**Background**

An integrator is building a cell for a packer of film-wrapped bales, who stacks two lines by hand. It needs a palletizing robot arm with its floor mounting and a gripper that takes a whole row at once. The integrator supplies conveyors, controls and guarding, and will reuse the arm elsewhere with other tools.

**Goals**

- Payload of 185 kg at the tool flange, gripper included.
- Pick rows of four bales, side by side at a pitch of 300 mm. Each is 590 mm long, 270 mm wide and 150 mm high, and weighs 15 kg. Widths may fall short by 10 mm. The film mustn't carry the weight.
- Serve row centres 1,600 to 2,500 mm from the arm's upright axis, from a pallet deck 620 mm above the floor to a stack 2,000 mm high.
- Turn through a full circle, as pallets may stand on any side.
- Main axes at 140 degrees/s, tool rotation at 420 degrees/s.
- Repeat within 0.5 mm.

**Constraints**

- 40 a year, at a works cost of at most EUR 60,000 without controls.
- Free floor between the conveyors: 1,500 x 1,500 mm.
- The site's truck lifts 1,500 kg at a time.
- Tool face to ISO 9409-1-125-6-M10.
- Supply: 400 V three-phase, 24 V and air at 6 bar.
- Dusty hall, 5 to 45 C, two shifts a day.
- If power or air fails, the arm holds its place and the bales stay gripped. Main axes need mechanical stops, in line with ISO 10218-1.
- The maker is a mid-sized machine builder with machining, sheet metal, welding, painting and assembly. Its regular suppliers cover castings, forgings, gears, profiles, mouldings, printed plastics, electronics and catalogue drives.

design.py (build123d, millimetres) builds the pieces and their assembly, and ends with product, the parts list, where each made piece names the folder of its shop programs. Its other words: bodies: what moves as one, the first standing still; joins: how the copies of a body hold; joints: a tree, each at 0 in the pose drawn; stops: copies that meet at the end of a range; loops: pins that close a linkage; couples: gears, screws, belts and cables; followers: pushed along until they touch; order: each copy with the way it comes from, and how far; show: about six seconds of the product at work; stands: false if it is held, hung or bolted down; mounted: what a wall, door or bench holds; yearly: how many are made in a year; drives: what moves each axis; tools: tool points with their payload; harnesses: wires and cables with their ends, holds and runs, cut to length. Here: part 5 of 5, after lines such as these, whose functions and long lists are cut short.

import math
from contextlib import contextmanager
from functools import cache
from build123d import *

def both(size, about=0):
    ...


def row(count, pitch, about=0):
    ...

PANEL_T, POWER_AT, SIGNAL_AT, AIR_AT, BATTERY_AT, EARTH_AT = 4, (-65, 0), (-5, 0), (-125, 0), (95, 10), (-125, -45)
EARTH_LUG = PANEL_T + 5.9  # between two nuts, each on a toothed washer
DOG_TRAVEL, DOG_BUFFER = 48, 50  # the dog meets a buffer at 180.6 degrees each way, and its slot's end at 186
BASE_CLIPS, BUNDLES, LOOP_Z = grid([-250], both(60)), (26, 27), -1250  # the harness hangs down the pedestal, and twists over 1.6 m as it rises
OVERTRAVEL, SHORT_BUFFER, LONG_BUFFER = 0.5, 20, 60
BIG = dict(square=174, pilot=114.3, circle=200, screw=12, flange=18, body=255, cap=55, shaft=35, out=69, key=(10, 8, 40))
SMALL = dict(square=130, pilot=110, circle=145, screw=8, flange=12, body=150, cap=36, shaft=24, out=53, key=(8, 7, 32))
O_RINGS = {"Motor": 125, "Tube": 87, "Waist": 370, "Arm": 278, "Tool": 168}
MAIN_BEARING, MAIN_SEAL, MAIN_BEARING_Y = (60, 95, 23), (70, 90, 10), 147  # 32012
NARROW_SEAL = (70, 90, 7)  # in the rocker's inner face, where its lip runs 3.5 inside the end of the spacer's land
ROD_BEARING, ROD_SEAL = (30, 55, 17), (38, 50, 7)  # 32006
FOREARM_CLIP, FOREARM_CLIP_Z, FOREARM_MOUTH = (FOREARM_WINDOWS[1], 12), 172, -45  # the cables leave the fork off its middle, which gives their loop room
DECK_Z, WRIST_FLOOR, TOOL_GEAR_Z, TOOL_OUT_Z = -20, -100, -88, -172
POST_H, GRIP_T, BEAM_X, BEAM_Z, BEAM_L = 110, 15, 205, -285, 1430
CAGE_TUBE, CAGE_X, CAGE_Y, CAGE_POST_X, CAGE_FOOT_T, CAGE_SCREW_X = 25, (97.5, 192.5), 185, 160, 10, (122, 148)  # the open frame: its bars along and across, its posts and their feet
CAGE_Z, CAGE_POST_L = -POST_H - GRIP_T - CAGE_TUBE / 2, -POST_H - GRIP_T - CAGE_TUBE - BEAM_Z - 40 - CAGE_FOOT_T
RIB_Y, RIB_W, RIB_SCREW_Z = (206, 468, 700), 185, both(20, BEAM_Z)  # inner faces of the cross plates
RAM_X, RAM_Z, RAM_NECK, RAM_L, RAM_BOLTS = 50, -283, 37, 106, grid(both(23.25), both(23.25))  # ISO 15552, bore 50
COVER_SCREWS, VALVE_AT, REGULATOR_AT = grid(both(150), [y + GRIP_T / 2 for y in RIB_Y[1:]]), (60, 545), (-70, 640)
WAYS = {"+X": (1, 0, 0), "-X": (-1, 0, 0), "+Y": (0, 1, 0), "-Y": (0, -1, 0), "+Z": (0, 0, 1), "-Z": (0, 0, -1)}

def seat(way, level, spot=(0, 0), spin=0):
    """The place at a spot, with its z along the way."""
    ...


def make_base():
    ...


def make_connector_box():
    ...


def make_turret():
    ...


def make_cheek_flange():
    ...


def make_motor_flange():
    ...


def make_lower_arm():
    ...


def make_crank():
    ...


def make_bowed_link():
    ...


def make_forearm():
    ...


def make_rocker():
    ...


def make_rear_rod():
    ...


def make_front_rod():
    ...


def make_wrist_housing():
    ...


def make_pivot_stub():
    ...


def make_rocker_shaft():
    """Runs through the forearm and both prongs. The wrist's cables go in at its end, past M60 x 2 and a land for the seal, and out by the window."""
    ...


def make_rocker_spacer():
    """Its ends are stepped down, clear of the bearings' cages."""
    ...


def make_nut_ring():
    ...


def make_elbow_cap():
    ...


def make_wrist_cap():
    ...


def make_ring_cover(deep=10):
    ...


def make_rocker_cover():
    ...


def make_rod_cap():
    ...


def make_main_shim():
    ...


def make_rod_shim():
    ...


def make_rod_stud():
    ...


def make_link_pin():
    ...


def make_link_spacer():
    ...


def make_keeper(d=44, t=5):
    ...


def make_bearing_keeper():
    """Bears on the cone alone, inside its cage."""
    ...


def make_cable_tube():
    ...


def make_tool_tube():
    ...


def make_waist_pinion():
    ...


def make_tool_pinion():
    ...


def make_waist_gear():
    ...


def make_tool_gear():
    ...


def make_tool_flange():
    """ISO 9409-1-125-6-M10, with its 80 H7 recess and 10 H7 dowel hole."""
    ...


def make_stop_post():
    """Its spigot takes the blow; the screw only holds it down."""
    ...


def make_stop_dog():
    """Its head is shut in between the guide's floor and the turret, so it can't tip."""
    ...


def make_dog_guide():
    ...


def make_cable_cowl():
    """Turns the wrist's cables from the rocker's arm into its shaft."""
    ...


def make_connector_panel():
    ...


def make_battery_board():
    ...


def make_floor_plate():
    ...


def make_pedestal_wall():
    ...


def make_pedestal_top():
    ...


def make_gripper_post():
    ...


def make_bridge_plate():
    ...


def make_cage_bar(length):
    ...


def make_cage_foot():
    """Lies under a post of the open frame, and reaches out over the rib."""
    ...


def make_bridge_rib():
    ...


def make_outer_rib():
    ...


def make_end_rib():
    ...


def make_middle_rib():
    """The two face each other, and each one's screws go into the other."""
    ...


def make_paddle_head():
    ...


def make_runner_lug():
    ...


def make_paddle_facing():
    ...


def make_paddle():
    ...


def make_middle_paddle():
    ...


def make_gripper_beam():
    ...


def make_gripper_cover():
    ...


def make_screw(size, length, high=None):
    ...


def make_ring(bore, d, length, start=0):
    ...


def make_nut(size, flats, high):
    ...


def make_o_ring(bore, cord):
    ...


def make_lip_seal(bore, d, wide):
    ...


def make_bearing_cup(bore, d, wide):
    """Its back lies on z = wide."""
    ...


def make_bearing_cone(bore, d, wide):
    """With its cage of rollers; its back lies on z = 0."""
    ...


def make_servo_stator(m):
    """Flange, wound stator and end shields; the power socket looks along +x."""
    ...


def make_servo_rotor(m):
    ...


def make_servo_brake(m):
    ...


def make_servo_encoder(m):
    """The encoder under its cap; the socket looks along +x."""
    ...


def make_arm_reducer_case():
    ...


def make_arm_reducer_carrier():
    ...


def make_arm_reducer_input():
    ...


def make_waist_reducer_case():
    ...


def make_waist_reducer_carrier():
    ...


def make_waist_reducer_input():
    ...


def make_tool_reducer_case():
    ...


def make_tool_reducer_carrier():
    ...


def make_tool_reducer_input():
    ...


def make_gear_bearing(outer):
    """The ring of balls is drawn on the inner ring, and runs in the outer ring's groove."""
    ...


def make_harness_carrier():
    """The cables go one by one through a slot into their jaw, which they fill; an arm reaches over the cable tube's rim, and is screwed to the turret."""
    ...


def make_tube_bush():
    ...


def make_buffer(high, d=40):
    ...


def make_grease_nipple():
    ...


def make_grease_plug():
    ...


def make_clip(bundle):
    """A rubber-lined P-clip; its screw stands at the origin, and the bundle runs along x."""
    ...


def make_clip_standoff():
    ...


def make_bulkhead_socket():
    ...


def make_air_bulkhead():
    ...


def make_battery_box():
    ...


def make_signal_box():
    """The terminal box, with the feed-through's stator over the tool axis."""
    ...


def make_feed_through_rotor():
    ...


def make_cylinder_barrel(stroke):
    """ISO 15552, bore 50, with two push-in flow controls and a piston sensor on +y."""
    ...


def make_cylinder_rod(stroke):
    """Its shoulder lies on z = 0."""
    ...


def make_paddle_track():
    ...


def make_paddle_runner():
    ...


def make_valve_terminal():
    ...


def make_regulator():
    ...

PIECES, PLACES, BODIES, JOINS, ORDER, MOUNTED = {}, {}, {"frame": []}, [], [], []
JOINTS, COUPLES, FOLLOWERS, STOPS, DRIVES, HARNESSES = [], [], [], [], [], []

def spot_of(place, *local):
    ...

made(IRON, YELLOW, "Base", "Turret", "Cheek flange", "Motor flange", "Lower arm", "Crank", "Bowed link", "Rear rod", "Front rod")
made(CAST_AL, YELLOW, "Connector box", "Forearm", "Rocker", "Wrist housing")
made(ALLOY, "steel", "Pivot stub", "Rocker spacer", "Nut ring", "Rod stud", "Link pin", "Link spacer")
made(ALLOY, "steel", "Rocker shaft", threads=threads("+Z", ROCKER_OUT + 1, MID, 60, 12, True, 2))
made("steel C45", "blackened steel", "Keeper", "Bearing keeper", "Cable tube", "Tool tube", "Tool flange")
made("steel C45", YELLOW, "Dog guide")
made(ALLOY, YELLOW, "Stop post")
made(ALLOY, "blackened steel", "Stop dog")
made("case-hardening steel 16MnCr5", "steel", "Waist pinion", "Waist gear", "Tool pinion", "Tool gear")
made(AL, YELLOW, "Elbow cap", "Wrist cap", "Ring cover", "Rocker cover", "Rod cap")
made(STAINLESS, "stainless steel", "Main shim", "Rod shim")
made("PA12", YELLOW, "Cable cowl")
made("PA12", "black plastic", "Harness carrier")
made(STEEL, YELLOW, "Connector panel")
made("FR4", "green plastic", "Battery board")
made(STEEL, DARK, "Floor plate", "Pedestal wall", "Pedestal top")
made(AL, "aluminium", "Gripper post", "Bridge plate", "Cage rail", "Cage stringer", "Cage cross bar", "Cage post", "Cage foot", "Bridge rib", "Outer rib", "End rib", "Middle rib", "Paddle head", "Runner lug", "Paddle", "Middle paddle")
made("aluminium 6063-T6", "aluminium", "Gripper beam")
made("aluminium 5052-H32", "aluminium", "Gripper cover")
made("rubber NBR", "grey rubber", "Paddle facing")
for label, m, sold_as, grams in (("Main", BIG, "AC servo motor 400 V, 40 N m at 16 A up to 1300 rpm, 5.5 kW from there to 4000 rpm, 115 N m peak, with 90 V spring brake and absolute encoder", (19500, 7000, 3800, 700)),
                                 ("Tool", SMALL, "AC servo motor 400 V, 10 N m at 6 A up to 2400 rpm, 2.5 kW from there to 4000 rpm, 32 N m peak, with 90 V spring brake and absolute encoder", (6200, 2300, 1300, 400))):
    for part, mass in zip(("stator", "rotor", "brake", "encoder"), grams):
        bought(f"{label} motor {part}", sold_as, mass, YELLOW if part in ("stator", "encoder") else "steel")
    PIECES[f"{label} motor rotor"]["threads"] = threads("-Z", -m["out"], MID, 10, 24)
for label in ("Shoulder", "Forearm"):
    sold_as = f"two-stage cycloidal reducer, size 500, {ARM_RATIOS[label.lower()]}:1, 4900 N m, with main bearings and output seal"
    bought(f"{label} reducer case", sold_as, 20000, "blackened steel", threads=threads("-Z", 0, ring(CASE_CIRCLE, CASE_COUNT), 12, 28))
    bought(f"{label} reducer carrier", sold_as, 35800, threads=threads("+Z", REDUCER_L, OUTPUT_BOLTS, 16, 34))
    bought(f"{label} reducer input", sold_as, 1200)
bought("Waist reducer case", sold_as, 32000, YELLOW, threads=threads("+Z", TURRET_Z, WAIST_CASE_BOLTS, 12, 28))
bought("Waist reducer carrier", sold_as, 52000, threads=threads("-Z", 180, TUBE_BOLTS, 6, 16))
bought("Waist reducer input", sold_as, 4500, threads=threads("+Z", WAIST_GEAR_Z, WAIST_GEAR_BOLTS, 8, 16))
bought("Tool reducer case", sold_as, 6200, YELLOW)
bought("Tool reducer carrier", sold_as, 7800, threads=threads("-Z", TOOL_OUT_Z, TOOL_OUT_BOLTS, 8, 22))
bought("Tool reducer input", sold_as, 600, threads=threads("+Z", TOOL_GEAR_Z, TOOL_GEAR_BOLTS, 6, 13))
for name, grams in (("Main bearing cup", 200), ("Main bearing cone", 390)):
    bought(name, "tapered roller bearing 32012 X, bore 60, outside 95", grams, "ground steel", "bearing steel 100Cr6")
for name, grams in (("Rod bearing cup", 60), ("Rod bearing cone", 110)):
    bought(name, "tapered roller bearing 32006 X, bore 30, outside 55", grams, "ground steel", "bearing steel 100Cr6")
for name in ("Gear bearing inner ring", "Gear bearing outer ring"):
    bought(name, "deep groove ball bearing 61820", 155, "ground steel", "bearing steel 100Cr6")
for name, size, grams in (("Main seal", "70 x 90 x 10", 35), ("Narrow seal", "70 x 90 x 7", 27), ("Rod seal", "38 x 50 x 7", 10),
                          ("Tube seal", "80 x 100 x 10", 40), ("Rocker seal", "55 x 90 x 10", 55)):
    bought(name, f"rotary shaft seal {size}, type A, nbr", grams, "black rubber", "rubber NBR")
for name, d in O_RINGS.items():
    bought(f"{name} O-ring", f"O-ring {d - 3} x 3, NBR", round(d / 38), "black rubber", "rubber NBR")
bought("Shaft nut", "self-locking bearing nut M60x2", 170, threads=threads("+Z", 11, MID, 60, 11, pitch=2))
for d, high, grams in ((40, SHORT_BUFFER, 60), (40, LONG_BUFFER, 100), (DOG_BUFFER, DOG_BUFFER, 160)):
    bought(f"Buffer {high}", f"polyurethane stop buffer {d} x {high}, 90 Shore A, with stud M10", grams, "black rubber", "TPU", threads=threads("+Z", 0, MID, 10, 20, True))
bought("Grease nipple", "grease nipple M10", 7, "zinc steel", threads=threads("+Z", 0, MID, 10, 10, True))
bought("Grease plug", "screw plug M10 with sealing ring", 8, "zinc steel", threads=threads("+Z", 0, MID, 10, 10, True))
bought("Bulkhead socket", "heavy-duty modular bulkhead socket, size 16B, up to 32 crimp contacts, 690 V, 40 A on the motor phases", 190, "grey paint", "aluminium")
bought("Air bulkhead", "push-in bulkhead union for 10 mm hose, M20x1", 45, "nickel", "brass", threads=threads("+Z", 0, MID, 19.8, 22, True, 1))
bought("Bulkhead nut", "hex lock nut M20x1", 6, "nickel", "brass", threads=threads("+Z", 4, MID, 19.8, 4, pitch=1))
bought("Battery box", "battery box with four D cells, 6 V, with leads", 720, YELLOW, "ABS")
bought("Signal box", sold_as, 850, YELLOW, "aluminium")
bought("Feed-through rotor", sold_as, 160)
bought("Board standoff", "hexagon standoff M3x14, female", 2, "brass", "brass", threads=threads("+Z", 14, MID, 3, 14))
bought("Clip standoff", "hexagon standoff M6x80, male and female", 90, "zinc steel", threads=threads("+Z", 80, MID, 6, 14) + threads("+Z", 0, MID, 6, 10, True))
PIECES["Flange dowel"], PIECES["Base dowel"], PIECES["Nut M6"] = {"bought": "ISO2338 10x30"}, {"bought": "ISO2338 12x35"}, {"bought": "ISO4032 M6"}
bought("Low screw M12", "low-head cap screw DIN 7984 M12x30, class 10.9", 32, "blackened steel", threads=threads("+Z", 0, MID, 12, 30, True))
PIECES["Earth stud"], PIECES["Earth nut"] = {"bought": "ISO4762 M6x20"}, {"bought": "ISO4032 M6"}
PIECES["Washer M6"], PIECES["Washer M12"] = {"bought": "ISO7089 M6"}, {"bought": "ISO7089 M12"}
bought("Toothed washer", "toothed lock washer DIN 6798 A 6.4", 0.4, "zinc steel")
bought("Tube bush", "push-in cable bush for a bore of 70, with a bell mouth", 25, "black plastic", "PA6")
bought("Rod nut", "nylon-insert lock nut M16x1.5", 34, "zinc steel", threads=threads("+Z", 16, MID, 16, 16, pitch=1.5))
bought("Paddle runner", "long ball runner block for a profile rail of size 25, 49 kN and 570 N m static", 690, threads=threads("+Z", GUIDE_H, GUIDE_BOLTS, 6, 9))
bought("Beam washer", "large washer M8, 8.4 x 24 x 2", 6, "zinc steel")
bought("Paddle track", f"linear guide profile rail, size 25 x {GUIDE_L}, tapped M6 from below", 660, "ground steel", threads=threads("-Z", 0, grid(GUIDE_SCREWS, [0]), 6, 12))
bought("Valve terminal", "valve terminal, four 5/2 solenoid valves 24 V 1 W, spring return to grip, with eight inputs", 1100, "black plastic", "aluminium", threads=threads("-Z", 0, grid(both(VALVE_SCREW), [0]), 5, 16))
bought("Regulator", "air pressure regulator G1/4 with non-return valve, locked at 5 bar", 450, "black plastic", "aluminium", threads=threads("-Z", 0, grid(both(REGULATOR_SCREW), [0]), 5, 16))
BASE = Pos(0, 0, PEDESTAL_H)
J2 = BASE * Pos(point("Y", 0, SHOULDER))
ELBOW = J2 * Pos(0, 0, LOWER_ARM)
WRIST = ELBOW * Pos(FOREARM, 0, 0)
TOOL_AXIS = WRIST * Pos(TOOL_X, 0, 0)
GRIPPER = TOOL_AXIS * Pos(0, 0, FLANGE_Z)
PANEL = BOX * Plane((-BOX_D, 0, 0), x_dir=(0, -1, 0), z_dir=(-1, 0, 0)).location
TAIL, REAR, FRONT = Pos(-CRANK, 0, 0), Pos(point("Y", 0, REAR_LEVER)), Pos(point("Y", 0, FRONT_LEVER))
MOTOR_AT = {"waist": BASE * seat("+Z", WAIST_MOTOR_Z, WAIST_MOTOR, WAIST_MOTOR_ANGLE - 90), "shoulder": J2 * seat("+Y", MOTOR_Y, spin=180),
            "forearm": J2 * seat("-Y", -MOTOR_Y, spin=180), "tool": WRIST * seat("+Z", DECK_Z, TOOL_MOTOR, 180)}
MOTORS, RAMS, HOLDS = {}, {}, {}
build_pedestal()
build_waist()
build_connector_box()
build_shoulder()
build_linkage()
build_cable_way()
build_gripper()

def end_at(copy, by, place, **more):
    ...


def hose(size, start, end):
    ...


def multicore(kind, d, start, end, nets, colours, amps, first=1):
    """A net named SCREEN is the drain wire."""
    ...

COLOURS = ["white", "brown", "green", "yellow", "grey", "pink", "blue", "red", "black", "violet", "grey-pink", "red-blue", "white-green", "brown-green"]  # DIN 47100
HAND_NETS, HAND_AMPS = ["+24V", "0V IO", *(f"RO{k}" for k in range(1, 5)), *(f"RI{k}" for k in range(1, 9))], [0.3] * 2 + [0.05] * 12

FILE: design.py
def wire_arm():
    ends = {name: end_at("Connector panel-1", "heavy-duty 32", PANEL * seat("-Z", PANEL_T - 14, spot), drawn=f"Bulkhead socket-{k}", amps=40, mm2=6, keyed="coding pins")
            for k, (name, spot) in enumerate((("power", POWER_AT), ("signal", SIGNAL_AT)), 1)}
    ends["air"] = end_at("Air bulkhead-1", "fitting", PANEL * seat("-Z", PANEL_T - 22, AIR_AT))
    ends["board"] = {"board": "Battery board-1", "ref": "J5"}
    ends["wrist io"] = end_at("Signal box-1", "M12 17", TOOL_AXIS * seat("-X", 42, (36, 85)))
    ends["wrist air"] = end_at("Signal box-1", "fitting", TOOL_AXIS * seat("-X", 42, (26, 52)))
    cables = [multicore("11x0.34 screened cable, twisted pairs", 7.4, "signal", "board", ["+5V", "0V", *(f"RD{k}{pole}" for k in range(1, 5) for pole in "AB"), "SCREEN"], COLOURS, [1.2] * 2 + [0.02] * 9),
              multicore("14x0.14 robot cable", 6.5, "signal", "wrist io", HAND_NETS, COLOURS, HAND_AMPS, 12),
              hose("10x7", "air", "wrist air")]
    for k, axis in enumerate(("waist", "shoulder", "forearm", "tool"), 1):
        m, section, d, amps = (SMALL, 0.75, 7.6, 6) if axis == "tool" else (BIG, 4, 13, 16)
        angled = {"exit": WAYS["-X"], "fitted_in_place": True} if axis == "tool" else {}
        ends[f"motor {k}"] = end_at(MOTORS[axis][0], "M17 6" if angled else "M23 6", MOTOR_AT[axis] * seat("+X", m["square"] / 2 + 14, (0, m["body"] - 34)), **angled)
        ends[f"encoder {k}"] = end_at(MOTORS[axis][3], "M12 8", MOTOR_AT[axis] * seat("+X", m["square"] / 2 + 2, (0, m["body"] + 15)), **angled)
        ends[f"board {k}"] = {"board": "Battery board-1", "ref": f"J{k}", "keyed": "numbered sleeves"}
        cables += [multicore(f"6x{section} screened robot cable 600 V", d, "power", f"motor {k}", [f"U{k}", f"V{k}", f"W{k}", "PE", f"BK{k}+", f"BK{k}-"],
                             ["black", "brown", "grey", "green-yellow", "red", "blue"], [amps] * 3 + [0, 0.6, 0.6], 6 * k - 5),
                   multicore("6x0.34 screened robot cable, twisted pairs", 6.4, f"board {k}", f"encoder {k}", [f"RD{k}A", f"RD{k}B", "+5V", "0V", "+6V", "SCREEN"], COLOURS, [0.02, 0.02, 0.3, 0.3, 0.01, 0])]

    def led(frame, *points):
        return [spot_of(frame, *p) for p in points]

    def sleeved(*via):
        return {"via": list(via), "cover": "sleeve"}

    def loop(y):
        return led(BASE, (-165, 2.6 * y, 0), (-190, 2.6 * y, LOOP_Z + 200), (-100, 2 * y, LOOP_Z), (0, y, LOOP_Z + 200), (0, y, 190))

    runs = [["signal", 140, "board"], ["power", 290, "base right"], ["board 1", 185, "base right"], ["board 3", 185, "base right"],
            ["power", 270, "base left"], ["signal", 270, "base left"], ["air", 275, "base left"], ["board 2", 215, "base left"], ["board 4", 210, "base left"],
            sleeved("base right", 3200, *loop(-16), "tube right"), sleeved("tube right", 200, *led(BASE, (-55, -12, 440)), "turret right"),
            sleeved("base left", 3200, *loop(16), "tube left"), sleeved("tube left", 185, *led(BASE, (12, 52, 440)), "turret left"),
            ["turret right", 365, *led(BASE, (-285, -70, 500)), "motor 1"], ["turret right", 450, *led(BASE, (-300, -75, 535)), "encoder 1"],
            sleeved("turret right", 665, *led(BASE, (-240, -110, 430), (-170, -285, 400), (-50, -320, 390)), "right web"),
            ["right web", 385, "motor 3"], ["right web", 435, "encoder 3"],
            ["turret left", 525, *led(BASE, (33, 290, 475), (70, 430, 620)), "motor 2"], ["turret left", 600, *led(BASE, (45, 290, 470), (70, 480, 620)), "encoder 2"],
            sleeved("turret left", 400, *led(BASE, (15, 270, 450), (-70, 325, 495)), "post"),
            sleeved("post", 725, *led(J2 * REAR, (-15, 400, 0)), "rod foot"), sleeved("rod foot", 600, "rod head"),
            sleeved("rod head", 730, *led(ELBOW * REAR, (35, 400, -110), (120, 400, -55)), "rocker"),
            sleeved("rocker", 1120, *led(ELBOW, (-90, 345, 46), (-20, 345, 10), (0, 290, 0), (0, 70, 0), (18, -4, 23), (70, -15, 90), (190, 0, 160), (330, 0, 165)), "forearm"),  # untwisted at mid-range
            sleeved("forearm", 1045, *led(WRIST, (-520, 30, 80), (-330, -30, 20), (-150, FOREARM_MOUTH, 0), (0, 0, 85)), "wrist"),
            ["wrist", 305, "motor 4"], ["wrist", 320, "encoder 4"], ["wrist", 91, "wrist io"], ["wrist", 135, "wrist air"]]
    HARNESSES.append({"name": "Arm", "after": HOLDS["wrist"]["by"], "ends": ends, "holds": {k: v for k, v in HOLDS.items() if "gripper" not in k}, "runs": runs, "cables": cables})
    lug = PANEL * seat("-Y", EARTH_AT[1], (EARTH_AT[0], EARTH_LUG))
    HARNESSES.append({"name": "Earth", "runs": [["stud", 420, "site"]], "wires": [["PE", "stud.1", "site.1", "6 mm2 green-yellow"]],
                      "ends": {"stud": end_at("Earth stud-1", "ring M6", lug, row=WAYS["-X"]), "site": {"by": "open", "at": lug.position + (-300, 0, -200), "out": WAYS["+X"], "fitted_in_place": True}}})
    HARNESSES.append({"name": "Battery", "after": HOLDS["wrist"]["by"], "runs": [["cells", 115, "board"]],
                      "ends": {"cells": end_at("Battery box-1", "lead", PANEL * seat("-Z", PANEL_T - 8, BATTERY_AT), pitch=2, row=WAYS["+Y"]), "board": {"board": "Battery board-1", "ref": "J6"}},
                      "wires": [["BAT", "cells.1", "board.1", "AWG24 red", 0.05], ["0V", "cells.2", "board.2", "AWG24 black", 0.05]]})


def ram_ends(body):
    barrel, place, stroke = RAMS[body]
    return {"front": end_at(barrel, "fitting", place * seat("+Y", 45, (0, -16.5))), "rear": end_at(barrel, "fitting", place * seat("+Y", 45, (0, 16.5 - RAM_L - stroke))),
            "sensor": end_at(barrel, "mould", place * seat("+Y", 36, (16, -56)))}


def piston_lead(start, end):
    return multicore("4x0.14 robot cable", 3.5, start, end, ["+24V", "OUT", "0V IO", "IN"], ["brown", "white", "blue", "black"], [0.02] * 4)


def wire_gripper():
    valves, regulator = (GRIPPER * Pos(*at, BEAM_Z + 42) for at in (VALVE_AT, REGULATOR_AT))
    down = [spot_of(GRIPPER, *p) for p in ((0, 0, -110), (-20, 70, -175), (-60, 220, -195))]
    HARNESSES.append({"name": "Gripper supply", "holds": {"clip": HOLDS["gripper cover"]},
                      "ends": {"lead": end_at("Feed-through rotor-1", "mould", TOOL_AXIS * seat("-Z", DECK_Z - 18)),
                               "valves": end_at("Valve terminal-1", "M12 17", valves * seat("-X", -85, (30, 15)), exit=WAYS["-Y"], fitted_in_place=True),
                               "regulator": end_at("Regulator-1", "fitting", regulator * seat("-Y", -32, (-15, 20)))},
                      "runs": [{"via": ["lead", 805, *down, "clip"], "cover": "spiral"}, ["clip", 110, "valves"], ["clip", 135, "regulator"]],
                      "cables": [multicore("14x0.14 robot cable", 6.5, "lead", "valves", HAND_NETS, COLOURS, HAND_AMPS), hose("8x6", "lead", "regulator")]})
    HARNESSES.append({"name": "Valve supply", "runs": [["regulator", 130, "valves"]], "cables": [hose("8x6", "regulator", "valves")],
                      "ends": {"regulator": end_at("Regulator-1", "fitting", regulator * seat("+X", 40, (15, 20))), "valves": end_at("Valve terminal-1", "fitting", valves * seat("+Y", 45, (0, 15)))}})
    leads = {"near outer paddle": (1025, 870, 940), "far outer paddle": (82, 245, 75), "far inner paddle": (455, 745, 455), "near inner paddle": (770, 645, 690)}
    for x, (body, lengths) in zip(row(4, 36), leads.items()):
        for (port, ram), u, length in zip(ram_ends(body).items(), (*both(7, x), x), lengths):
            valve = end_at("Valve terminal-1", *(("M8 4", valves * seat("-Y", -45, (u, 20))) if port == "sensor" else ("fitting", valves * seat("-Y", -40, (u, 50)))), keyed="numbered sleeves")
            windows = [spot_of(GRIPPER, VALVE_AT[0] + u, y, -220 if port == "sensor" else -205) for y in both(-RIB_Y[0] - GRIP_T / 2) if ram["at"].Y < y]
            HARNESSES.append({"name": f"{body.capitalize()} {port}", "after": HOLDS["gripper cover"]["by"], "ends": {"valve": valve, "cylinder": ram},
                              "runs": [["valve", length, *windows, "cylinder"]], "cables": [piston_lead("valve", "cylinder") if port == "sensor" else hose("6x4", "valve", "cylinder")]})


wire_arm()
wire_gripper()

def copies(piece, shape):
    return [place * shape for place in PLACES[piece]]


def in_tree_order(joints, body="frame"):
    return [later for j in joints if j["on"] == body for later in (j, *in_tree_order(joints, j["moves"]))]


if __name__ == "__main__":
    assembly = Compound(children=[
        *copies("Floor plate", make_floor_plate()),  # Floor plate
        *copies("Pedestal wall", make_pedestal_wall()),  # Pedestal wall
        *copies("Pedestal top", make_pedestal_top()),  # Pedestal top
        *copies("Base dowel", make_ring(0, 12, 35)),  # Base dowel
        *copies("Base", make_base()),  # Base
        *copies("Waist reducer carrier", make_waist_reducer_carrier()),  # Waist reducer carrier
        *copies("Waist reducer case", make_waist_reducer_case()),  # Waist reducer case
        *copies("Waist reducer input", make_waist_reducer_input()),  # Waist reducer input
        *copies("Tube O-ring", make_o_ring(O_RINGS["Tube"] - 3, 3)),  # Tube O-ring
        *copies("Cable tube", make_cable_tube()),  # Cable tube
        *copies("Screw M6x20", make_screw(6, 20)),  # Screw M6x20
        *copies("Screw M16x120", make_screw(16, 120)),  # Screw M16x120
        *copies("Harness clip 26", make_clip(26)),  # Harness clip 26
        *copies("Screw M6x60", make_screw(6, 60)),  # Screw M6x60
        *copies("Nut M6", make_nut(6, 10, 5.2)),  # Nut M6
        *copies("Harness clip 27", make_clip(27)),  # Harness clip 27
        *copies("Screw M20x65", make_screw(20, 65)),  # Screw M20x65
        *copies("Stop post", make_stop_post()),  # Stop post
        *copies("Screw M12x90", make_screw(12, 90)),  # Screw M12x90
        *copies("Waist gear", make_waist_gear()),  # Waist gear
        *copies("Screw M8x30", make_screw(8, 30)),  # Screw M8x30
        *copies("Gear bearing inner ring", make_gear_bearing(False)),  # Gear bearing inner ring
        *copies("Gear bearing outer ring", make_gear_bearing(True)),  # Gear bearing outer ring
        *copies("Waist O-ring", make_o_ring(O_RINGS["Waist"] - 3, 3)),  # Waist O-ring
        *copies("Turret", make_turret()),  # Turret
        *copies("Stop dog", make_stop_dog()),  # Stop dog
        *copies("Dog guide", make_dog_guide()),  # Dog guide
        *copies("Buffer 50", make_buffer(DOG_BUFFER, DOG_BUFFER)),  # Buffer 50
        *copies("Screw M16x70", make_screw(16, 70)),  # Screw M16x70
        *copies("Screw M12x50", make_screw(12, 50)),  # Screw M12x50
        *copies("Screw M12x110", make_screw(12, 110)),  # Screw M12x110
        *copies("Low screw M12", make_screw(12, 30, 7)),  # Low screw M12
        *copies("Tube seal", make_lip_seal(80, 100, 10)),  # Tube seal
        *copies("Tube bush", make_tube_bush()),  # Tube bush
        *copies("Harness carrier", make_harness_carrier()),  # Harness carrier
        *copies("Grease nipple", make_grease_nipple()),  # Grease nipple
        *copies("Grease plug", make_grease_plug()),  # Grease plug
        *copies("Buffer 20", make_buffer(SHORT_BUFFER)),  # Buffer 20
        *copies("Motor O-ring", make_o_ring(O_RINGS["Motor"] - 3, 3)),  # Motor O-ring
        *copies("Main motor stator", make_servo_stator(BIG)),  # Main motor stator
        *copies("Main motor rotor", make_servo_rotor(BIG)),  # Main motor rotor
        *copies("Main motor brake", make_servo_brake(BIG)),  # Main motor brake

        *copies("Main motor encoder", make_servo_encoder(BIG)),  # Main motor encoder
        *copies("Waist pinion", make_waist_pinion()),  # Waist pinion
        *copies("Keeper", make_keeper()),  # Keeper
        *copies("Screw M10x25", make_screw(10, 25)),  # Screw M10x25
        *copies("Screw M12x35", make_screw(12, 35)),  # Screw M12x35
        *copies("Connector box", make_connector_box()),  # Connector box
        *copies("Board standoff", make_nut(3, 5.5, 14)),  # Board standoff
        *copies("Battery board", make_battery_board()),  # Battery board
        *copies("Screw M3x6", make_screw(3, 6)),  # Screw M3x6
        *copies("Screw M3x20", make_screw(3, 20)),  # Screw M3x20
        *copies("Screw M8x25", make_screw(8, 25)),  # Screw M8x25
        *copies("Motor flange", make_motor_flange()),  # Motor flange
        *copies("Arm O-ring", make_o_ring(O_RINGS["Arm"] - 3, 3)),  # Arm O-ring
        *copies("Forearm reducer case", make_arm_reducer_case()),  # Forearm reducer case
        *copies("Forearm reducer carrier", make_arm_reducer_carrier()),  # Forearm reducer carrier
        *copies("Forearm reducer input", make_arm_reducer_input()),  # Forearm reducer input
        *copies("Screw M12x80", make_screw(12, 80)),  # Screw M12x80
        *copies("Screw M16x40", make_screw(16, 40)),  # Screw M16x40
        *copies("Crank", make_crank()),  # Crank
        *copies("Screw M16x50", make_screw(16, 50)),  # Screw M16x50
        *copies("Lower arm", make_lower_arm()),  # Lower arm
        *copies("Shoulder reducer case", make_arm_reducer_case()),  # Shoulder reducer case
        *copies("Shoulder reducer carrier", make_arm_reducer_carrier()),  # Shoulder reducer carrier
        *copies("Shoulder reducer input", make_arm_reducer_input()),  # Shoulder reducer input
        *copies("Screw M16x60", make_screw(16, 60)),  # Screw M16x60
        *copies("Buffer 60", make_buffer(LONG_BUFFER)),  # Buffer 60
        *copies("Cheek flange", make_cheek_flange()),  # Cheek flange
        *copies("Forearm", make_forearm()),  # Forearm
        *copies("Rocker shaft", make_rocker_shaft()),  # Rocker shaft
        *copies("Main seal", make_lip_seal(*MAIN_SEAL)),  # Main seal
        *copies("Main bearing cone", make_bearing_cone(*MAIN_BEARING)),  # Main bearing cone
        *copies("Main bearing cup", make_bearing_cup(*MAIN_BEARING)),  # Main bearing cup
        *copies("Main shim", make_main_shim()),  # Main shim
        *copies("Elbow cap", make_elbow_cap()),  # Elbow cap
        *copies("Screw M6x16", make_screw(6, 16)),  # Screw M6x16
        *copies("Ring cover", make_ring_cover()),  # Ring cover
        *copies("Rocker spacer", make_rocker_spacer()),  # Rocker spacer
        *copies("Rocker", make_rocker()),  # Rocker
        *copies("Narrow seal", make_lip_seal(*NARROW_SEAL)),  # Narrow seal
        *copies("Front rod", make_front_rod()),  # Front rod
        *copies("Rod stud", make_rod_stud()),  # Rod stud
        *copies("Rod seal", make_lip_seal(*ROD_SEAL)),  # Rod seal
        *copies("Rod bearing cone", make_bearing_cone(*ROD_BEARING)),  # Rod bearing cone
        *copies("Rod bearing cup", make_bearing_cup(*ROD_BEARING)),  # Rod bearing cup
        *copies("Bearing keeper", make_bearing_keeper()),  # Bearing keeper
        *copies("Screw M10x20", make_screw(10, 20)),  # Screw M10x20
        *copies("Rod shim", make_rod_shim()),  # Rod shim
        *copies("Rod cap", make_rod_cap()),  # Rod cap
        *copies("Screw M5x16", make_screw(5, 16)),  # Screw M5x16
        *copies("Nut ring", make_nut_ring()),  # Nut ring
        *copies("Shaft nut", make_ring(60, 80, 11)),  # Shaft nut
        *copies("Rocker cover", make_rocker_cover()),  # Rocker cover
        *copies("Rocker seal", make_lip_seal(55, 90, 10)),  # Rocker seal
        *copies("Bowed link", make_bowed_link()),  # Bowed link
        *copies("Link pin", make_link_pin()),  # Link pin
        *copies("Link spacer", make_link_spacer()),  # Link spacer
        *copies("Wrist housing", make_wrist_housing()),  # Wrist housing
        *copies("Tool reducer case", make_tool_reducer_case()),  # Tool reducer case
        *copies("Tool reducer carrier", make_tool_reducer_carrier()),  # Tool reducer carrier
        *copies("Tool reducer input", make_tool_reducer_input()),  # Tool reducer input
        *copies("Tool O-ring", make_o_ring(O_RINGS["Tool"] - 3, 3)),  # Tool O-ring
        *copies("Tool tube", make_tool_tube()),  # Tool tube
        *copies("Tool gear", make_tool_gear()),  # Tool gear
        *copies("Screw M8x60", make_screw(8, 60)),  # Screw M8x60
        *copies("Tool motor stator", make_servo_stator(SMALL)),  # Tool motor stator
        *copies("Tool motor rotor", make_servo_rotor(SMALL)),  # Tool motor rotor
        *copies("Tool motor brake", make_servo_brake(SMALL)),  # Tool motor brake
        *copies("Tool motor encoder", make_servo_encoder(SMALL)),  # Tool motor encoder
        *copies("Tool pinion", make_tool_pinion()),  # Tool pinion
        *copies("Tool flange", make_tool_flange()),  # Tool flange
        *copies("Flange dowel", make_ring(0, 10, 30)),  # Flange dowel
        *copies("Signal box", make_signal_box()),  # Signal box
        *copies("Feed-through rotor", make_feed_through_rotor()),  # Feed-through rotor
        *copies("Pivot stub", make_pivot_stub()),  # Pivot stub
        *copies("Wrist cap", make_wrist_cap()),  # Wrist cap
        *copies("Rear rod", make_rear_rod()),  # Rear rod
        *copies("Screw M6x12", make_screw(6, 12)),  # Screw M6x12
        *copies("Harness clip 21", make_clip(21)),  # Harness clip 21
        *copies("Harness clip 19", make_clip(19)),  # Harness clip 19
        *copies("Clip standoff", make_clip_standoff()),  # Clip standoff
        *copies("Cable cowl", make_cable_cowl()),  # Cable cowl
        *copies("Washer M6", make_ring(6.4, 12, 1.6)),  # Washer M6
        *copies("Connector panel", make_connector_panel()),  # Connector panel
        *copies("Bulkhead socket", make_bulkhead_socket()),  # Bulkhead socket
        *copies("Screw M4x8", make_screw(4, 8)),  # Screw M4x8
        *copies("Earth stud", make_screw(6, 20)),  # Earth stud
        *copies("Toothed washer", make_ring(6.4, 11, 0.7)),  # Toothed washer
        *copies("Earth nut", make_nut(6, 10, 5.2)),  # Earth nut
        *copies("Air bulkhead", make_air_bulkhead()),  # Air bulkhead
        *copies("Bulkhead nut", make_nut(19.8, 24, 4)),  # Bulkhead nut
        *copies("Battery box", make_battery_box()),  # Battery box
        *copies("Gripper post", make_gripper_post()),  # Gripper post
        *copies("Screw M10x30", make_screw(10, 30)),  # Screw M10x30
        *copies("Middle rib", make_middle_rib()),  # Middle rib
        *copies("Middle paddle", make_middle_paddle()),  # Middle paddle
        *copies("Screw M8x45", make_screw(8, 45)),  # Screw M8x45
        *copies("Paddle", make_paddle()),  # Paddle
        *copies("Paddle facing", make_paddle_facing()),  # Paddle facing
        *copies("Bridge rib", make_bridge_rib()),  # Bridge rib
        *copies("Cylinder barrel 40", make_cylinder_barrel(40)),  # Cylinder barrel 40
        *copies("Cylinder rod 40", make_cylinder_rod(40)),  # Cylinder rod 40
        *copies("Paddle head", make_paddle_head()),  # Paddle head
        *copies("Paddle runner", make_paddle_runner()),  # Paddle runner
        *copies("Runner lug", make_runner_lug()),  # Runner lug
        *copies("Paddle track", make_paddle_track()),  # Paddle track
        *copies("Rod nut", make_nut(16, 24, 16)),  # Rod nut
        *copies("Outer rib", make_outer_rib()),  # Outer rib
        *copies("Cylinder barrel 80", make_cylinder_barrel(80)),  # Cylinder barrel 80
        *copies("Cylinder rod 80", make_cylinder_rod(80)),  # Cylinder rod 80
        *copies("End rib", make_end_rib()),  # End rib
        *copies("Gripper beam", make_gripper_beam()),  # Gripper beam
        *copies("Beam washer", make_ring(8.4, 24, 2)),  # Beam washer
        *copies("Screw M8x55", make_screw(8, 55)),  # Screw M8x55
        *copies("Screw M6x50", make_screw(6, 50)),  # Screw M6x50
        *copies("Gripper cover", make_gripper_cover()),  # Gripper cover
        *copies("Valve terminal", make_valve_terminal()),  # Valve terminal
        *copies("Regulator", make_regulator()),  # Regulator
        *copies("Harness clip 17", make_clip(17)),  # Harness clip 17
        *copies("Bridge plate", make_bridge_plate()),  # Bridge plate
        *copies("Cage foot", make_cage_foot()),  # Cage foot
        *copies("Cage post", make_cage_bar(CAGE_POST_L)),  # Cage post
        *copies("Cage rail", make_cage_bar(2 * CAGE_Y + CAGE_TUBE)),  # Cage rail
        *copies("Cage stringer", make_cage_bar(2 * CAGE_Y - CAGE_TUBE)),  # Cage stringer
        *copies("Cage cross bar", make_cage_bar(2 * CAGE_X[1] - CAGE_TUBE)),  # Cage cross bar
    ])
product = {"name": "Rig", "yearly": 40, "pieces": {k: v for k, v in PIECES.items() if k in PLACES}, "bodies": BODIES, "joins": JOINS, "joints": in_tree_order(JOINTS), "couples": COUPLES, "followers": FOLLOWERS, "stops": STOPS, "drives": DRIVES, "order": ORDER, "harnesses": HARNESSES,
    "loops": [{"between": bodies, "at": at.position, "axis": WAYS["+Y"]}
              for bodies, at in ((["bowed link", "forearm"], ELBOW * TAIL), (["rear rod", "rocker"], ELBOW * REAR), (["front rod", "wrist"], WRIST * FRONT))],
    "tools": [{"on": "Tool flange-1", "at": GRIPPER.position, "payload_kg": 185}],
           "show": [{"move": {"waist": 120, "shoulder": 20}, "seconds": 2}, {"move": {"waist": -100, "shoulder": 0}, "seconds": 2}], "stands": False, "mounted": MOUNTED}
